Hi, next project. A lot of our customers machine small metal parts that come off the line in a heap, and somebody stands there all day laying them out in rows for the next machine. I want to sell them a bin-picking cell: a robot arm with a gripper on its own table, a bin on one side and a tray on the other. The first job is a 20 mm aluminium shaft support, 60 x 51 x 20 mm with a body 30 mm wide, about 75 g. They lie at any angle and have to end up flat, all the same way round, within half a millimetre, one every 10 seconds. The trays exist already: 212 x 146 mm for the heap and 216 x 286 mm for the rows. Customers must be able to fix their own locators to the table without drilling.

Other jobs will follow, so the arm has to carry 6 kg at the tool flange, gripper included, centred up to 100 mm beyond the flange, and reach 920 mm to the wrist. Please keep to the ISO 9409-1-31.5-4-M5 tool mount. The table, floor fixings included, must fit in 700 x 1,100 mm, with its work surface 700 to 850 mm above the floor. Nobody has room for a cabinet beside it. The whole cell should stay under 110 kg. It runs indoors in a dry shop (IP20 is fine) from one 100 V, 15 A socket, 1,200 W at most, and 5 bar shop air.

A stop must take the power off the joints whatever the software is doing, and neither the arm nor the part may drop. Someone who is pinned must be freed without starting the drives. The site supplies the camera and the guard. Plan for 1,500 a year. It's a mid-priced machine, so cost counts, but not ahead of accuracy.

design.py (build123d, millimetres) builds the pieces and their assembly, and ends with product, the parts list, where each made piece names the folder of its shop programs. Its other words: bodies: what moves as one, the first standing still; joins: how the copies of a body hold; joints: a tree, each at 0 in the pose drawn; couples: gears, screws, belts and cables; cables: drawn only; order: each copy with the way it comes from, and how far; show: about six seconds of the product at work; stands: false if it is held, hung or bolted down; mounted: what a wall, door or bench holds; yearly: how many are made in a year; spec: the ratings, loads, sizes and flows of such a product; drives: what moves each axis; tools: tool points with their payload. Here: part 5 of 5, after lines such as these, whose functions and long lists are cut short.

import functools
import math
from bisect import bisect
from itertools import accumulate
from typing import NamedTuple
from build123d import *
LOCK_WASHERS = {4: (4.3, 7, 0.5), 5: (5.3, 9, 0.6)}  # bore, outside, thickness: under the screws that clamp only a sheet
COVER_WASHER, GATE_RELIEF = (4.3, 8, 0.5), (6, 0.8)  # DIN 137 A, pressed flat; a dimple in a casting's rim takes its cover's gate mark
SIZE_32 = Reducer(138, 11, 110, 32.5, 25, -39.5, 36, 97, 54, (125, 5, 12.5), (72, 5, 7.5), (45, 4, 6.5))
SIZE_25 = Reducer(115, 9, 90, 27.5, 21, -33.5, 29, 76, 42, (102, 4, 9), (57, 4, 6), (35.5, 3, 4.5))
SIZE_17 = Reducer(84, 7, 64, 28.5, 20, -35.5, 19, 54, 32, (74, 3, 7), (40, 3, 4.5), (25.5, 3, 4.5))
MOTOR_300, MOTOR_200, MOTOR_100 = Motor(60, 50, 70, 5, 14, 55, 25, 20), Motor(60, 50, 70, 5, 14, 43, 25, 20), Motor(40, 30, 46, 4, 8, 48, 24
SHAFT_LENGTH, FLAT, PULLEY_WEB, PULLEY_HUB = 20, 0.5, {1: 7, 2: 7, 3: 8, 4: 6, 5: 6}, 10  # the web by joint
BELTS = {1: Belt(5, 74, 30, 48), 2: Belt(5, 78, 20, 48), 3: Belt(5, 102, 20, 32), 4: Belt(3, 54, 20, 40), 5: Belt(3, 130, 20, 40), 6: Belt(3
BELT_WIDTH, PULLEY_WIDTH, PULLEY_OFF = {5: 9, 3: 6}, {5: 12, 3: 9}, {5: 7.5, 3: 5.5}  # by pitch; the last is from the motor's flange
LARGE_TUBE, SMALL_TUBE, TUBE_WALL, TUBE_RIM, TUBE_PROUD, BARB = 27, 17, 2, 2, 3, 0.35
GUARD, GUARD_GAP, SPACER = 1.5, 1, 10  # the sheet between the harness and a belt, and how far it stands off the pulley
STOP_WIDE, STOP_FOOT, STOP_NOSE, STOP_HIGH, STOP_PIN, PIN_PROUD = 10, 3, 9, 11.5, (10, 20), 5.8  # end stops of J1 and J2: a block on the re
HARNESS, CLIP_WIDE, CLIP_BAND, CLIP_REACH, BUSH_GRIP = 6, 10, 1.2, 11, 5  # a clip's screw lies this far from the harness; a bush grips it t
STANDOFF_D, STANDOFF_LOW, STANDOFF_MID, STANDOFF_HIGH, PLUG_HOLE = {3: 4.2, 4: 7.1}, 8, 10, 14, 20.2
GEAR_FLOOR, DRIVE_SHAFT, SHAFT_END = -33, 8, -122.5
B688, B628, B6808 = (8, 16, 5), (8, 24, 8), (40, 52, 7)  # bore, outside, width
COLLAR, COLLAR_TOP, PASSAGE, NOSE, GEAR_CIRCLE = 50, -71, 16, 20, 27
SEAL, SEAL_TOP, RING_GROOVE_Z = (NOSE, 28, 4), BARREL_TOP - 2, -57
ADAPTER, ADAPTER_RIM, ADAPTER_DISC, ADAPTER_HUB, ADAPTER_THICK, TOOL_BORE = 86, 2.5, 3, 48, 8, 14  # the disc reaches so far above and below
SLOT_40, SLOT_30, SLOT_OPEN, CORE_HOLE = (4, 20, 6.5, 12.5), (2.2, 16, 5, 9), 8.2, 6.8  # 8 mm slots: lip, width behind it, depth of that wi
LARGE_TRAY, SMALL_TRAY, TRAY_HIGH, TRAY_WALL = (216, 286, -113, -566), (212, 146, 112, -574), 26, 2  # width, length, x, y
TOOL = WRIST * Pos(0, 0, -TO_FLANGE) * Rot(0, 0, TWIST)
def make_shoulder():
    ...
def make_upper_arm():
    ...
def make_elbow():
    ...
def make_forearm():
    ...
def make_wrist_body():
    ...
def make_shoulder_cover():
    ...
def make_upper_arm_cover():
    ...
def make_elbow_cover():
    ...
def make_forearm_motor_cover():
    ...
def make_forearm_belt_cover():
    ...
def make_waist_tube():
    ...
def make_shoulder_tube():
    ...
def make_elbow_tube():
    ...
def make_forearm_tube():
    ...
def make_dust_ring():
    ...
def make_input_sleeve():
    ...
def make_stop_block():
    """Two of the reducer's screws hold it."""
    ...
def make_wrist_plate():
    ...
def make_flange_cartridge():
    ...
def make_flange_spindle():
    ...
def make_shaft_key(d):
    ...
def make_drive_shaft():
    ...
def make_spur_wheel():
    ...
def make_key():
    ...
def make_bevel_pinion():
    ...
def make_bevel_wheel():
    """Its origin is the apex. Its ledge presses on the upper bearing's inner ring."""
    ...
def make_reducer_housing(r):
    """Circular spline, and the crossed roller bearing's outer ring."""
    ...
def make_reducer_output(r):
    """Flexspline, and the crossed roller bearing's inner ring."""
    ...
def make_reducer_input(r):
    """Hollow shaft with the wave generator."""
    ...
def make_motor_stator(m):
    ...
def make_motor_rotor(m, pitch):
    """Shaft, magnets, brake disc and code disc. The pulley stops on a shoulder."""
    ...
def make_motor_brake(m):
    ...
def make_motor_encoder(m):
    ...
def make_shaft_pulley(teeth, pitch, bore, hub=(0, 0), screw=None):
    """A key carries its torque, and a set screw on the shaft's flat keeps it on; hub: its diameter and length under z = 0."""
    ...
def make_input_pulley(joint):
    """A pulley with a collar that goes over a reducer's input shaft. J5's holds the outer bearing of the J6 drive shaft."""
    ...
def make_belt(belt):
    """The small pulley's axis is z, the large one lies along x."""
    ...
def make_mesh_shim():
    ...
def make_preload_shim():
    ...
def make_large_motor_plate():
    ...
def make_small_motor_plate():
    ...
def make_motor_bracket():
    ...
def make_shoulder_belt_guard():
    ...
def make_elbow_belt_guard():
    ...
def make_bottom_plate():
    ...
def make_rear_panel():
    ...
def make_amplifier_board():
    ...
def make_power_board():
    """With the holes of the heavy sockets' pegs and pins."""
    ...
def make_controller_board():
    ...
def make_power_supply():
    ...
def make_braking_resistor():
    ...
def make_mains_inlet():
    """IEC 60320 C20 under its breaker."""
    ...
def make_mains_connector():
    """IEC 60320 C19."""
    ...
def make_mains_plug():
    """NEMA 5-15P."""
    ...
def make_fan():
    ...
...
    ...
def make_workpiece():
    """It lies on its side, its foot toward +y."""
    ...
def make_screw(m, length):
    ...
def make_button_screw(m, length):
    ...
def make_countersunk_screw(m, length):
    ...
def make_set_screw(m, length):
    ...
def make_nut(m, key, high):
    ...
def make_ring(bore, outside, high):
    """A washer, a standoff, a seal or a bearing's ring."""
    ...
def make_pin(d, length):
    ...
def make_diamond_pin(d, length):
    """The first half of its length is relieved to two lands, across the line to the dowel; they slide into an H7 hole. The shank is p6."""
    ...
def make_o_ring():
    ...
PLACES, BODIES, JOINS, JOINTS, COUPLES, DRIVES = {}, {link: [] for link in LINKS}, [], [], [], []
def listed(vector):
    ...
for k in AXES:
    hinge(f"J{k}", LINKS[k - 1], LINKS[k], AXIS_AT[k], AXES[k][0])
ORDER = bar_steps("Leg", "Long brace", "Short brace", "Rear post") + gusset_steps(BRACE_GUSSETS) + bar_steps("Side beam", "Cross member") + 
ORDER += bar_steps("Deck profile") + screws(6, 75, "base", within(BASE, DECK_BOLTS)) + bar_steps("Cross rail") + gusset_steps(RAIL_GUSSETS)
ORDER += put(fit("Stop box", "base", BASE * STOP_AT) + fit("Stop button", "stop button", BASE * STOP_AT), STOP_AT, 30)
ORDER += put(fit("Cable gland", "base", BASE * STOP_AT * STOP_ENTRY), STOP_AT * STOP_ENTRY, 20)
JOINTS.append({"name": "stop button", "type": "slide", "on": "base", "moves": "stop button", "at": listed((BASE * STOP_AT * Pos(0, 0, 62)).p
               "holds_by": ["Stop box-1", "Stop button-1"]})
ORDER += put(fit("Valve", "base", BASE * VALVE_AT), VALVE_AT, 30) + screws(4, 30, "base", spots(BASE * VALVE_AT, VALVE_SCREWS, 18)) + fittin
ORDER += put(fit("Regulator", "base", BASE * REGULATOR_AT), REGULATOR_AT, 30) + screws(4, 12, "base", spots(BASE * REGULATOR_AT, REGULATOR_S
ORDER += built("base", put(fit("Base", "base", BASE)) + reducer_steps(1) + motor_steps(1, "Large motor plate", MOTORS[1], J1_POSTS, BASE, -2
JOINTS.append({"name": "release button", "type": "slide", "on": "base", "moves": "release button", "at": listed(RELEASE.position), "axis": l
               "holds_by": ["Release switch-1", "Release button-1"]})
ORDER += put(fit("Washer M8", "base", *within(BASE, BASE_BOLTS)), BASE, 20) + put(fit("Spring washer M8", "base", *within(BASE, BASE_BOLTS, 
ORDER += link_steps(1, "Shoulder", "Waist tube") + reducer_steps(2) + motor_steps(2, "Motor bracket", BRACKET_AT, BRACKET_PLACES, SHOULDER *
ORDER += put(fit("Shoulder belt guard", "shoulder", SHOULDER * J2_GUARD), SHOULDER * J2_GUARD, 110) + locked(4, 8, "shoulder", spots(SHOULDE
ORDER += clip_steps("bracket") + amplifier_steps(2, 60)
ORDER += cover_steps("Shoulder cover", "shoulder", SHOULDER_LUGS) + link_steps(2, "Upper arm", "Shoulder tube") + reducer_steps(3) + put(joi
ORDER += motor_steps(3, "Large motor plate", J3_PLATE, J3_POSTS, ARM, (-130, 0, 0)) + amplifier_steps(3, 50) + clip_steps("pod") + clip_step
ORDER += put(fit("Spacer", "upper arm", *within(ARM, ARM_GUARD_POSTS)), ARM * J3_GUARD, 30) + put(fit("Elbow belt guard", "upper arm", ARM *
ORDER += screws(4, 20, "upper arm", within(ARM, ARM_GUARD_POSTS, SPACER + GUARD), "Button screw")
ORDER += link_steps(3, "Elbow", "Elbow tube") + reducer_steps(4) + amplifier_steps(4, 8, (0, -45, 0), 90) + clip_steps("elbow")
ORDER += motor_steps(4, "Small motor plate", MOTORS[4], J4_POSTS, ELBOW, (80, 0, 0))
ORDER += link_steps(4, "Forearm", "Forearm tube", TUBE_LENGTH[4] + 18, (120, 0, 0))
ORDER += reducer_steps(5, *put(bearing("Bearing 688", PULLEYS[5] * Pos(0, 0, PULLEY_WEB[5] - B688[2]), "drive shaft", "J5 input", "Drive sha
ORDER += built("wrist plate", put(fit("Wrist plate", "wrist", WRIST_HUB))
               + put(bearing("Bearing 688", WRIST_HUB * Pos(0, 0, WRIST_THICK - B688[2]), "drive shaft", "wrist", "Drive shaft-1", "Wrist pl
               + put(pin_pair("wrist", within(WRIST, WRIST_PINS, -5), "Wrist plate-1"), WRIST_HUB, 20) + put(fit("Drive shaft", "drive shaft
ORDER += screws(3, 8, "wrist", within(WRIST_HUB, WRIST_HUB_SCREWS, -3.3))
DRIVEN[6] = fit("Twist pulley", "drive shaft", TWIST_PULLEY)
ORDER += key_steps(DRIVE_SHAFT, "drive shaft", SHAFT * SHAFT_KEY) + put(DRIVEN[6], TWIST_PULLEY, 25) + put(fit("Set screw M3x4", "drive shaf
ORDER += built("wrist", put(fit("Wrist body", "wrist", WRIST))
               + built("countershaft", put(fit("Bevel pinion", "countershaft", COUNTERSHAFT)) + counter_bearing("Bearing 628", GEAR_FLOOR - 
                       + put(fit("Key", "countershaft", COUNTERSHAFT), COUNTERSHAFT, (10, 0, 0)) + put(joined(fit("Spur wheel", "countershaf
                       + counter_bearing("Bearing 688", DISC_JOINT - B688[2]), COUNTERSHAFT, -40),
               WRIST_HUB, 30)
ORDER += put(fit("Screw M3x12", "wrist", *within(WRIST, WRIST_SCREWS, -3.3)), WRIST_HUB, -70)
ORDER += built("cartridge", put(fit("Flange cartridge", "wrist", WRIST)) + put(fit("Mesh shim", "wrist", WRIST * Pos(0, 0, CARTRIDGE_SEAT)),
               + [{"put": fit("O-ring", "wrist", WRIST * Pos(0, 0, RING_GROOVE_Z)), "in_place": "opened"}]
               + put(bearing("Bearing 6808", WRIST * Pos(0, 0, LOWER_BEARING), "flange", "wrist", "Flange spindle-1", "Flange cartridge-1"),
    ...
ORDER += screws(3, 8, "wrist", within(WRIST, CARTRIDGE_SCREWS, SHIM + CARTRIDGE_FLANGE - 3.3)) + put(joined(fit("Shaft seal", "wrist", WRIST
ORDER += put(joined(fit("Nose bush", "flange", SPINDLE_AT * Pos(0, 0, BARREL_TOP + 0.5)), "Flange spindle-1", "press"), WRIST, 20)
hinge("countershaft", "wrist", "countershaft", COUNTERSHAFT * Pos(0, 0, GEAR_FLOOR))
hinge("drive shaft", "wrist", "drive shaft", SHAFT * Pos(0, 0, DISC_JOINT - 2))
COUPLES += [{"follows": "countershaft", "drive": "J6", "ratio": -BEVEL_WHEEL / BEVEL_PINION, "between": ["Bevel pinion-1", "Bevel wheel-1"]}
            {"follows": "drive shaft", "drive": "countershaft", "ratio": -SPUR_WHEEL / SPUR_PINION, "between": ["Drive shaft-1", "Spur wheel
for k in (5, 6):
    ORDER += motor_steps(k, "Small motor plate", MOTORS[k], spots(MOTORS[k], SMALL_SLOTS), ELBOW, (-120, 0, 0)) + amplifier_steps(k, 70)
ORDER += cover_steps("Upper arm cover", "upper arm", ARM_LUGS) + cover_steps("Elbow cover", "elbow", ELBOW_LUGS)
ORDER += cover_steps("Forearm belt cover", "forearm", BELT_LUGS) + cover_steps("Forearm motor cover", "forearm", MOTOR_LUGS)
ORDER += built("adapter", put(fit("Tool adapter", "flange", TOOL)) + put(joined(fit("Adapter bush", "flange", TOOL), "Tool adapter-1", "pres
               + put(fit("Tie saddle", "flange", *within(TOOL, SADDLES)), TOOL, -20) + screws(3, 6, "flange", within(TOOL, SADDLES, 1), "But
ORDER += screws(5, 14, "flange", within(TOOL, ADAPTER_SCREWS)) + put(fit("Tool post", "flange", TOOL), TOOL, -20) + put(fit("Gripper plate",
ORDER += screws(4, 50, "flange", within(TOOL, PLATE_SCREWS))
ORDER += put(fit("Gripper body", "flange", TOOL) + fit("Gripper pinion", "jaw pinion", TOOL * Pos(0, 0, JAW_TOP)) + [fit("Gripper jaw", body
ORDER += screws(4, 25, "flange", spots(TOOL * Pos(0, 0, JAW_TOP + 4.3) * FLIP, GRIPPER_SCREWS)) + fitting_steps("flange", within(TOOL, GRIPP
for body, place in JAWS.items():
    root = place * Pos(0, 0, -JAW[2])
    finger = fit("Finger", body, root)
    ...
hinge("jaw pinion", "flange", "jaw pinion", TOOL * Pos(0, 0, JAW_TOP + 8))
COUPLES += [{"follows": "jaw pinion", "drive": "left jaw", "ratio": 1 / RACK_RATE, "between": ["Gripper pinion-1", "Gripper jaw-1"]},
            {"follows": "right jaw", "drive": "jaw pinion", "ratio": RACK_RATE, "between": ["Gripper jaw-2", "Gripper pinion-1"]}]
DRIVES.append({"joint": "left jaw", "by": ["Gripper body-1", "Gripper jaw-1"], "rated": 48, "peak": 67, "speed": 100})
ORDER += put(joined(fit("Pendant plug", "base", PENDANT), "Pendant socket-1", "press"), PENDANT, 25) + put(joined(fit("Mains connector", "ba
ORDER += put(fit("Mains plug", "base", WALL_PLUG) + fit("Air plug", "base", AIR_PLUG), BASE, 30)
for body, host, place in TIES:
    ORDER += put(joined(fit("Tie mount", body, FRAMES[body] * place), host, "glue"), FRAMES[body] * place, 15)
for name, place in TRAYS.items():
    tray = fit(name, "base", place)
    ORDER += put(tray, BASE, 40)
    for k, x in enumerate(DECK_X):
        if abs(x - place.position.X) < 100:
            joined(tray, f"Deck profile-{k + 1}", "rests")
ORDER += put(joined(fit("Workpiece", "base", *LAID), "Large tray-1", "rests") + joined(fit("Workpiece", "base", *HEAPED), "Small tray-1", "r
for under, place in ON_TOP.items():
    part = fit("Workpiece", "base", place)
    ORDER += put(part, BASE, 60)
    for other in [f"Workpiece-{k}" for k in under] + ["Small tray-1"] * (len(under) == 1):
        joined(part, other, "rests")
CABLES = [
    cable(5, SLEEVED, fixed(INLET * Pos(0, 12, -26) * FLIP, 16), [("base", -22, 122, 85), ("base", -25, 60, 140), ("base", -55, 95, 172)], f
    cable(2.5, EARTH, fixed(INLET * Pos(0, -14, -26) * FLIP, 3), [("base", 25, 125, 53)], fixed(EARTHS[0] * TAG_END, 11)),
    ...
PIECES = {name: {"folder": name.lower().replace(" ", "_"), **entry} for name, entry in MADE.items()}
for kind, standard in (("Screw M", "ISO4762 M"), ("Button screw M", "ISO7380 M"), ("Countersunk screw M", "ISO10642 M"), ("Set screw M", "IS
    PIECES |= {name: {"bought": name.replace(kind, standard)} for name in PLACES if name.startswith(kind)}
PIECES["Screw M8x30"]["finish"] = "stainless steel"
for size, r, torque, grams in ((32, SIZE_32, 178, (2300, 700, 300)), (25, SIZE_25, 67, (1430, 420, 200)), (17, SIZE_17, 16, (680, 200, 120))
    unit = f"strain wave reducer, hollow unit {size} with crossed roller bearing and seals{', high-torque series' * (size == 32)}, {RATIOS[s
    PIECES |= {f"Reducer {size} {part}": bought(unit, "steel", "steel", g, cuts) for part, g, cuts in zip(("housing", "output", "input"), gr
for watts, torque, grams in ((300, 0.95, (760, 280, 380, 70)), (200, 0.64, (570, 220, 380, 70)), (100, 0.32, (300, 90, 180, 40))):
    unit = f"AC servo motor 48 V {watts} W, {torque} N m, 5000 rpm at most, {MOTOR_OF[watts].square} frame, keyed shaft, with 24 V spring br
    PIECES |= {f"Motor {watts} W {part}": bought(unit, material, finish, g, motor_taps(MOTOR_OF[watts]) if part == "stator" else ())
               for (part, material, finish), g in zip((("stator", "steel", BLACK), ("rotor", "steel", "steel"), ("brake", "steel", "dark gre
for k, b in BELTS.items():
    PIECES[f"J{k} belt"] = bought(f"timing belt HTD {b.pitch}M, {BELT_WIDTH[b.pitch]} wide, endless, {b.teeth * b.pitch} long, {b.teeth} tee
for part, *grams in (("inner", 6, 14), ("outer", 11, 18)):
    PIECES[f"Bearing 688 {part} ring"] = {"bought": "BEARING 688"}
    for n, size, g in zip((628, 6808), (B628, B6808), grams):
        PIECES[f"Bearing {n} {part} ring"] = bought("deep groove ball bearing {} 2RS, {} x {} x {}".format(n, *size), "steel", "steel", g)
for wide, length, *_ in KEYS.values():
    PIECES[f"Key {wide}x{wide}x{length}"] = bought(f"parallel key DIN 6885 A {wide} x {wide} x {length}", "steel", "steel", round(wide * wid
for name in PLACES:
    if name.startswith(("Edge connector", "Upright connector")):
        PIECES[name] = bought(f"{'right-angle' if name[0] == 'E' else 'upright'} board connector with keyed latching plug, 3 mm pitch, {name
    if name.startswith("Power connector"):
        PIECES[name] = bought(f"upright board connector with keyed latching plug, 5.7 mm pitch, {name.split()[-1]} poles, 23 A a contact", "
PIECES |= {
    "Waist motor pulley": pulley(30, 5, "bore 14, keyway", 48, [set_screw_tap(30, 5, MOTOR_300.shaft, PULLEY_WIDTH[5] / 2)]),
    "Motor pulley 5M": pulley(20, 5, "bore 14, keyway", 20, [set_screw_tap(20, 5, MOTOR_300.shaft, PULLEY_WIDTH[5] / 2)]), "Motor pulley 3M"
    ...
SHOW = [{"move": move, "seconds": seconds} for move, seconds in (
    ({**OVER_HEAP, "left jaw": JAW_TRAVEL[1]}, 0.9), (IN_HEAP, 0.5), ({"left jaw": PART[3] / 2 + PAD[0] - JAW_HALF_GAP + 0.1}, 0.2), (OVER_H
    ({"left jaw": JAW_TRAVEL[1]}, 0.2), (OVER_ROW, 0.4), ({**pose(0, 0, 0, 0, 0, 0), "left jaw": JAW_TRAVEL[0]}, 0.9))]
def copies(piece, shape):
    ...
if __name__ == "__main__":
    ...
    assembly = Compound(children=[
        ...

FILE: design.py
        *copies("Reducer 25 output", make_reducer_output(SIZE_25)),  # Reducer 25 output
        *copies("Reducer 25 input", make_reducer_input(SIZE_25)),  # Reducer 25 input
        *copies("Pulley 32", make_input_pulley(3)),  # Pulley 32
        *copies("Motor 300 W stator", make_motor_stator(MOTOR_300)),  # Motor 300 W stator
        *copies("Motor 300 W rotor", make_motor_rotor(MOTOR_300, 5)),  # Motor 300 W rotor
        *copies("Motor 300 W brake", make_motor_brake(MOTOR_300)),  # Motor 300 W brake
        *copies("Motor 300 W encoder", make_motor_encoder(MOTOR_300)),  # Motor 300 W encoder
        *copies("Large motor plate", make_large_motor_plate()),  # Large motor plate
        *copies("Key 5x5x10", make_shaft_key(MOTOR_300.shaft)),  # Key 5x5x10
        *copies("Key 2x2x8", make_shaft_key(MOTOR_100.shaft)),  # Key 2x2x8
        *copies("Waist motor pulley", make_shaft_pulley(BELTS[1].small, 5, MOTOR_300.shaft)),  # Waist motor pulley
        *copies("Motor pulley 5M", make_shaft_pulley(BELTS[2].small, 5, MOTOR_300.shaft)),  # Motor pulley 5M
        *copies("J1 belt", make_belt(BELTS[1])),  # J1 belt
        *copies("Bottom plate", make_bottom_plate()),  # Bottom plate
        *copies("Harness clip", make_harness_clip()),  # Harness clip
        *copies("Amplifier board", make_amplifier_board()),  # Amplifier board
        *copies("Thermal pad 6", make_thermal_pad(HEAT_GAPS[1])),  # Thermal pad 6
        *copies("Thermal pad 5", make_thermal_pad(HEAT_GAPS[2])),  # Thermal pad 5
        *copies("Edge connector 4", make_connector(4)),  # Edge connector 4
        *copies("Edge connector 8", make_connector(8)),  # Edge connector 8
        *copies("Edge connector 10", make_connector(10)),  # Edge connector 10
        *copies("Power board", make_power_board()),  # Power board
        *copies("Upright connector 2", make_connector(2)),  # Upright connector 2
        *copies("Upright connector 6", make_connector(6)),  # Upright connector 6
        *copies("Upright connector 10", make_connector(10)),  # Upright connector 10
        *copies("Upright connector 12", make_connector(12)),  # Upright connector 12
        *copies("Upright connector 14", make_connector(14)),  # Upright connector 14
        *copies("Power connector 2", make_power_connector(2)),  # Power connector 2
        *copies("Power connector 4", make_power_connector(4)),  # Power connector 4
        *copies("Power supply", make_power_supply()),  # Power supply
        *copies("Braking resistor", make_braking_resistor()),  # Braking resistor
        *copies("Rear panel", make_rear_panel()),  # Rear panel
        *copies("Earth stud", make_pin(4, 10)),  # Earth stud
        *copies("Earth tag", make_earth_tag()),  # Earth tag
        *copies("Light pipe", make_light_pipe()),  # Light pipe
        *copies("Mains inlet", make_mains_inlet()),  # Mains inlet
        *copies("Fan", make_fan()),  # Fan
        *copies("Pendant socket", make_pendant_socket()),  # Pendant socket
        *copies("Socket nut", make_ring(20, 25, 3)),  # Socket nut
        *copies("Release switch", make_release_switch()),  # Release switch
        *copies("Release button", make_release_button()),  # Release button
        *copies("Switch nut", make_nut(16, 18, 3)),  # Switch nut
        *copies("Controller board", make_controller_board()),  # Controller board
        *copies("Ethernet socket", make_data_socket("Ethernet", (11.9, 10))),  # Ethernet socket
        *copies("USB socket", make_data_socket("USB", (8.5, 7.8))),  # USB socket
        *copies("Stop terminals", make_terminal_block("stop")),  # Stop terminals
        *copies("Signal terminals", make_terminal_block("I/O")),  # Signal terminals
        *copies("Shoulder", make_shoulder()),  # Shoulder
        *copies("Waist tube", make_waist_tube()),  # Waist tube
        *copies("Elbow tube", make_elbow_tube()),  # Elbow tube
        *copies("Stop block", make_stop_block()),  # Stop block
        *copies("Large harness bush", make_bush(LARGE_TUBE - 2 * TUBE_WALL, HARNESS)),  # Large harness bush
        *copies("Reducer 32 housing", make_reducer_housing(SIZE_32)),  # Reducer 32 housing
        *copies("Reducer 32 output", make_reducer_output(SIZE_32)),  # Reducer 32 output
        *copies("Reducer 32 input", make_reducer_input(SIZE_32)),  # Reducer 32 input
        *copies("Pulley 48", make_input_pulley(2)),  # Pulley 48
        *copies("Input sleeve", make_input_sleeve()),  # Input sleeve
        *copies("Motor bracket", make_motor_bracket()),  # Motor bracket
        *copies("Shoulder belt guard", make_shoulder_belt_guard()),  # Shoulder belt guard
        *copies("Elbow belt guard", make_elbow_belt_guard()),  # Elbow belt guard
        *copies("Spacer", make_ring(4.3, 8, SPACER)),  # Spacer
        *copies("J2 belt", make_belt(BELTS[2])),  # J2 belt
        *copies("Shoulder cover", make_shoulder_cover()),  # Shoulder cover
        *copies("Upper arm", make_upper_arm()),  # Upper arm
        *copies("Shoulder tube", make_shoulder_tube()),  # Shoulder tube
        *copies("Dust ring", make_dust_ring()),  # Dust ring
        *copies("Motor 200 W stator", make_motor_stator(MOTOR_200)),  # Motor 200 W stator
        *copies("Motor 200 W rotor", make_motor_rotor(MOTOR_200, 5)),  # Motor 200 W rotor
        *copies("Motor 200 W brake", make_motor_brake(MOTOR_200)),  # Motor 200 W brake
        *copies("Motor 200 W encoder", make_motor_encoder(MOTOR_200)),  # Motor 200 W encoder
        *copies("J3 belt", make_belt(BELTS[3])),  # J3 belt
        *copies("Elbow", make_elbow()),  # Elbow
        *copies("Reducer 17 housing", make_reducer_housing(SIZE_17)),  # Reducer 17 housing
        *copies("Reducer 17 output", make_reducer_output(SIZE_17)),  # Reducer 17 output
        *copies("Reducer 17 input", make_reducer_input(SIZE_17)),  # Reducer 17 input
        *copies("Roll pulley", make_input_pulley(4)),  # Roll pulley
        *copies("Motor 100 W stator", make_motor_stator(MOTOR_100)),  # Motor 100 W stator
        *copies("Motor 100 W rotor", make_motor_rotor(MOTOR_100, 3)),  # Motor 100 W rotor
        *copies("Motor 100 W brake", make_motor_brake(MOTOR_100)),  # Motor 100 W brake
        *copies("Motor 100 W encoder", make_motor_encoder(MOTOR_100)),  # Motor 100 W encoder
        *copies("Small motor plate", make_small_motor_plate()),  # Small motor plate
        *copies("Motor pulley 3M", make_shaft_pulley(BELTS[4].small, 3, MOTOR_100.shaft)),  # Motor pulley 3M
        *copies("J4 belt", make_belt(BELTS[4])),  # J4 belt
        *copies("Forearm", make_forearm()),  # Forearm
        *copies("Forearm tube", make_forearm_tube()),  # Forearm tube
        *copies("Small harness bush", make_bush(SMALL_TUBE - 2 * TUBE_WALL, HARNESS)),  # Small harness bush
        *copies("Bearing 688 inner ring", make_ring(B688[0], 10.6, B688[2])),  # Bearing 688 inner ring
        *copies("Bearing 688 outer ring", make_ring(11, *B688[1:])),  # Bearing 688 outer ring
        *copies("Bend pulley", make_input_pulley(5)),  # Bend pulley
        *copies("Wrist plate", make_wrist_plate()),  # Wrist plate
        *copies("Drive shaft", make_drive_shaft()),  # Drive shaft
        *copies("Twist pulley", make_shaft_pulley(BELTS[6].large, 3, DRIVE_SHAFT, (10.5, 4))),  # Twist pulley
        *copies("Wrist body", make_wrist_body()),  # Wrist body
        *copies("Bevel pinion", make_bevel_pinion()),  # Bevel pinion
        *copies("Bearing 628 inner ring", make_ring(B628[0], 14.4, B628[2])),  # Bearing 628 inner ring
        *copies("Bearing 628 outer ring", make_ring(14.8, *B628[1:])),  # Bearing 628 outer ring
        *copies("Key", make_key()),  # Key
        *copies("Spur wheel", make_spur_wheel()),  # Spur wheel
        *copies("Flange cartridge", make_flange_cartridge()),  # Flange cartridge
        *copies("Mesh shim", make_mesh_shim()),  # Mesh shim
        *copies("O-ring", make_o_ring()),  # O-ring
        *copies("Bearing 6808 inner ring", make_ring(B6808[0], 44, B6808[2])),  # Bearing 6808 inner ring
        *copies("Bearing 6808 outer ring", make_ring(44.2, *B6808[1:])),  # Bearing 6808 outer ring
        *copies("Flange spindle", make_flange_spindle()),  # Flange spindle
        *copies("Preload shim", make_preload_shim()),  # Preload shim
        *copies("Bevel wheel", make_bevel_wheel()),  # Bevel wheel
        *copies("Shaft seal", make_ring(SEAL[0], SEAL[1] + 0.2, SEAL[2])),  # Shaft seal
        *copies("Nose bush", make_bush(PASSAGE, PASSAGE - 3)),  # Nose bush
        *copies("J5 belt", make_belt(BELTS[5])),  # J5 belt
        *copies("Twist motor pulley", make_shaft_pulley(BELTS[6].small, 3, MOTOR_100.shaft, (16, PULLEY_HUB), -PULLEY_WIDTH[3] / 2)),  # Twist motor pulley
        *copies("J6 belt", make_belt(BELTS[6])),  # J6 belt
        *copies("Upper arm cover", make_upper_arm_cover()),  # Upper arm cover
        *copies("Elbow cover", make_elbow_cover()),  # Elbow cover
        *copies("Forearm belt cover", make_forearm_belt_cover()),  # Forearm belt cover
        *copies("Forearm motor cover", make_forearm_motor_cover()),  # Forearm motor cover
        *copies("Tool adapter", make_tool_adapter()),  # Tool adapter
        *copies("Adapter bush", make_bush(TOOL_BORE, TOOL_BORE - 3)),  # Adapter bush
        *copies("Tie saddle", make_tie_saddle()),  # Tie saddle
        *copies("Tool post", make_tool_post()),  # Tool post
        *copies("Gripper plate", make_gripper_plate()),  # Gripper plate
        *copies("Gripper body", make_gripper_body()),  # Gripper body
        *copies("Gripper pinion", make_gripper_pinion()),  # Gripper pinion
        *copies("Gripper jaw", make_gripper_jaw()),  # Gripper jaw
        *copies("Finger", make_finger()),  # Finger
        *copies("Finger rib", make_finger_rib()),  # Finger rib
        *copies("Finger pad", make_finger_pad()),  # Finger pad
        *copies("Pendant plug", make_pendant_plug()),  # Pendant plug
        *copies("Mains connector", make_mains_connector()),  # Mains connector
        *copies("Mains plug", make_mains_plug()),  # Mains plug
        *copies("Air plug", make_air_plug()),  # Air plug
        *copies("Tie mount", make_tie_mount()),  # Tie mount
        *copies("Large tray", make_tray(LARGE_TRAY)),  # Large tray
        *copies("Small tray", make_tray(SMALL_TRAY)),  # Small tray
        *copies("Workpiece", make_workpiece()),  # Workpiece
        *copies("Button screw M3x6", make_button_screw(3, 6)),  # Button screw M3x6
        *copies("Button screw M3x10", make_button_screw(3, 10)),  # Button screw M3x10
        *copies("Button screw M3x16", make_button_screw(3, 16)),  # Button screw M3x16
        *copies("Button screw M4x8", make_button_screw(4, 8)),  # Button screw M4x8
        *copies("Button screw M4x10", make_button_screw(4, 10)),  # Button screw M4x10
        *copies("Button screw M4x20", make_button_screw(4, 20)),  # Button screw M4x20
        *copies("Button screw M5x10", make_button_screw(5, 10)),  # Button screw M5x10
        *copies("Button screw M5x25", make_button_screw(5, 25)),  # Button screw M5x25
        *copies("Countersunk screw M3x10", make_countersunk_screw(3, 10)),  # Countersunk screw M3x10
        *copies("Cover washer", make_ring(*COVER_WASHER)),  # Cover washer
        *copies("Diamond pin", make_diamond_pin(3, 10)),  # Diamond pin
        *copies("Dowel 3x10", make_pin(3, 10)),  # Dowel 3x10
        *copies("Dowel 5x12", make_pin(5, 12)),  # Dowel 5x12
        *copies("Dowel 10x20", make_pin(*STOP_PIN)),  # Dowel 10x20
        *copies("Lock washer M4", make_ring(*LOCK_WASHERS[4])),  # Lock washer M4
        *copies("Lock washer M5", make_ring(*LOCK_WASHERS[5])),  # Lock washer M5
        *copies("Nut M3", make_nut(3, 5.5, 2.4)),  # Nut M3
        *copies("Nut M4", make_nut(4, 7, 3.2)),  # Nut M4
        *copies("Nut M12", make_nut(12, 18, 10.8)),  # Nut M12
        *copies("Screw M3x6", make_screw(3, 6)),  # Screw M3x6
        *copies("Screw M3x8", make_screw(3, 8)),  # Screw M3x8
        *copies("Screw M3x10", make_screw(3, 10)),  # Screw M3x10
        *copies("Screw M3x12", make_screw(3, 12)),  # Screw M3x12
        *copies("Screw M3x14", make_screw(3, 14)),  # Screw M3x14
        *copies("Screw M4x10", make_screw(4, 10)),  # Screw M4x10
        *copies("Screw M4x12", make_screw(4, 12)),  # Screw M4x12
        *copies("Screw M4x16", make_screw(4, 16)),  # Screw M4x16
        *copies("Screw M4x25", make_screw(4, 25)),  # Screw M4x25
        *copies("Screw M4x30", make_screw(4, 30)),  # Screw M4x30
        *copies("Screw M4x50", make_screw(4, 50)),  # Screw M4x50
        *copies("Screw M4x65", make_screw(4, 65)),  # Screw M4x65
        *copies("Screw M5x14", make_screw(5, 14)),  # Screw M5x14
        *copies("Screw M5x16", make_screw(5, 16)),  # Screw M5x16
        *copies("Screw M5x20", make_screw(5, 20)),  # Screw M5x20
        *copies("Screw M6x75", make_screw(6, 75)),  # Screw M6x75
        *copies("Screw M8x16", make_screw(8, 16)),  # Screw M8x16
        *copies("Screw M8x25", make_screw(8, 25)),  # Screw M8x25
        *copies("Screw M8x30", make_screw(8, 30)),  # Screw M8x30
        *copies("Set screw M3x4", make_set_screw(3, 4)),  # Set screw M3x4
        *copies("Set screw M4x6", make_set_screw(4, 6)),  # Set screw M4x6
        *copies("Slot nut M4", make_slot_nut(4)),  # Slot nut M4
        *copies("Slot nut M6", make_slot_nut(6, SLOT_30)),  # Slot nut M6
        *copies("Slot nut M8", make_slot_nut(8)),  # Slot nut M8
        *copies("Spring washer M4", make_ring(4.1, 7.6, 0.9)),  # Spring washer M4
        *copies("Spring washer M8", make_ring(8.1, 12.7, 2)),  # Spring washer M8
        *copies("Standoff M3x8", make_ring(3, STANDOFF_D[3], STANDOFF_LOW)),  # Standoff M3x8
        *copies("Standoff M3x10", make_ring(3, STANDOFF_D[3], STANDOFF_MID)),  # Standoff M3x10
        *copies("Standoff M3x14", make_ring(3, STANDOFF_D[3], STANDOFF_HIGH)),  # Standoff M3x14
        *copies("Standoff M4x8", make_ring(4, STANDOFF_D[4], STANDOFF_LOW)),  # Standoff M4x8
        *copies("Washer M8", make_ring(8.4, 16, 1.6)),  # Washer M8
    ])

product = {
    "name": "Bin-picking cell with a six-axis arm",
    "yearly": 1500,

    "pieces": PIECES,
    "bodies": BODIES,
    "joins": JOINS,  # every screw but the ABS covers' is set in medium threadlocker, and the gear room's faces get liquid gasket
    "joints": JOINTS,
    "couples": COUPLES,
    "drives": DRIVES,
    "tools": [{"on": "Flange spindle-1", "at": listed(TOOL.position), "payload_kg": 6}],
    # Mains, 100 V, 12 A (it takes up to 240 V): cord, inlet with breaker, power supply. Earth: a stud on the rear panel, a second one with a wire to the base casting, and the supply's third core to the bottom plate.
    # 48 V, 15 A fuse (25 A for a second): supply, power board (fuse, soft-start switch, chopper with the braking resistor), harness, amplifiers 1 to 6.
    # The controller slows any move that would take more than 1000 W from the supply.
    # 24 V, 4 A: the power board's converter; feeds the controller, relays, fan and valve, and each board's logic.
    # What leaves the base passes a resettable fuse on the controller: 0.5 A for the I/O terminals and the valve, 0.5 A for the pendant, 0.12 A for the stop channels.
    # Stop: two channels run through the stop station, the pendant (or its bypass plug) and the guard's switch to the coils of two force-guided relays, whose break contacts are read back.
    # Their make contacts in series switch the 48 V, and feed the line that all gate drivers and brakes hang on: when one opens, there is no torque and the brakes close, whatever the firmware does.
    # The controller opens them too when a motor suddenly loses its load, as it does when its belt tears.
    # The release button on the rear panel feeds that line without the 48 V, for the brake that is chosen on the pendant or the computer.
    # While that brake is open, the amplifier shorts its motor's windings whenever the joint sinks, but not when somebody lifts it.
    # Harness: loose wires in a braided sleeve (three pairs for the 48 V, 24 V, the stop's line, an RS-485 pair), from board to board through the bores of J1 to J4; J4's length is threaded before its contacts go into the plug.
    # Each amplifier: orange lead to its motor (at J1 and J2 7 A rated and 15 A at the peak, on two contacts a phase) and brake (24 V, 0.3 A), blue lead to its encoder (5 V, RS-485), which counts its turns without a battery.
    # The leads from the rear panel into the base have loops, so that they are plugged in with the panel off. Fan and valve hang on the controller.
    # Air, 5 bar: coupling, filter regulator, valve, two tubes, gripper. Without current the valve closes the jaws, so a stop drops no part. The tubes are listed as cables
    # Heat: the motors' watts are their output; in a picking cycle each loses 10 to 25 W, which goes through its plate into the casting (J2's bracket: 1.3 K/W). The fan serves the base.
    "cables": CABLES,
    "order": ORDER,
    "show": SHOW,
    "mounted": [f"Levelling foot-{k}" for k in range(1, 5)],  # each takes a floor anchor, or the stand would tip; these and the guard round the cell are the site's
    "stands": False,
    "spec": {"grams": 96500, "volts": 100, "watts": 1200, "ip": 20,  # the arm's 40 kg, and an estimate for tool and stand
             "loads": [{"on": "Gripper plate-1", "newtons": 120}]},  # the payload, lifted at 1 g
}
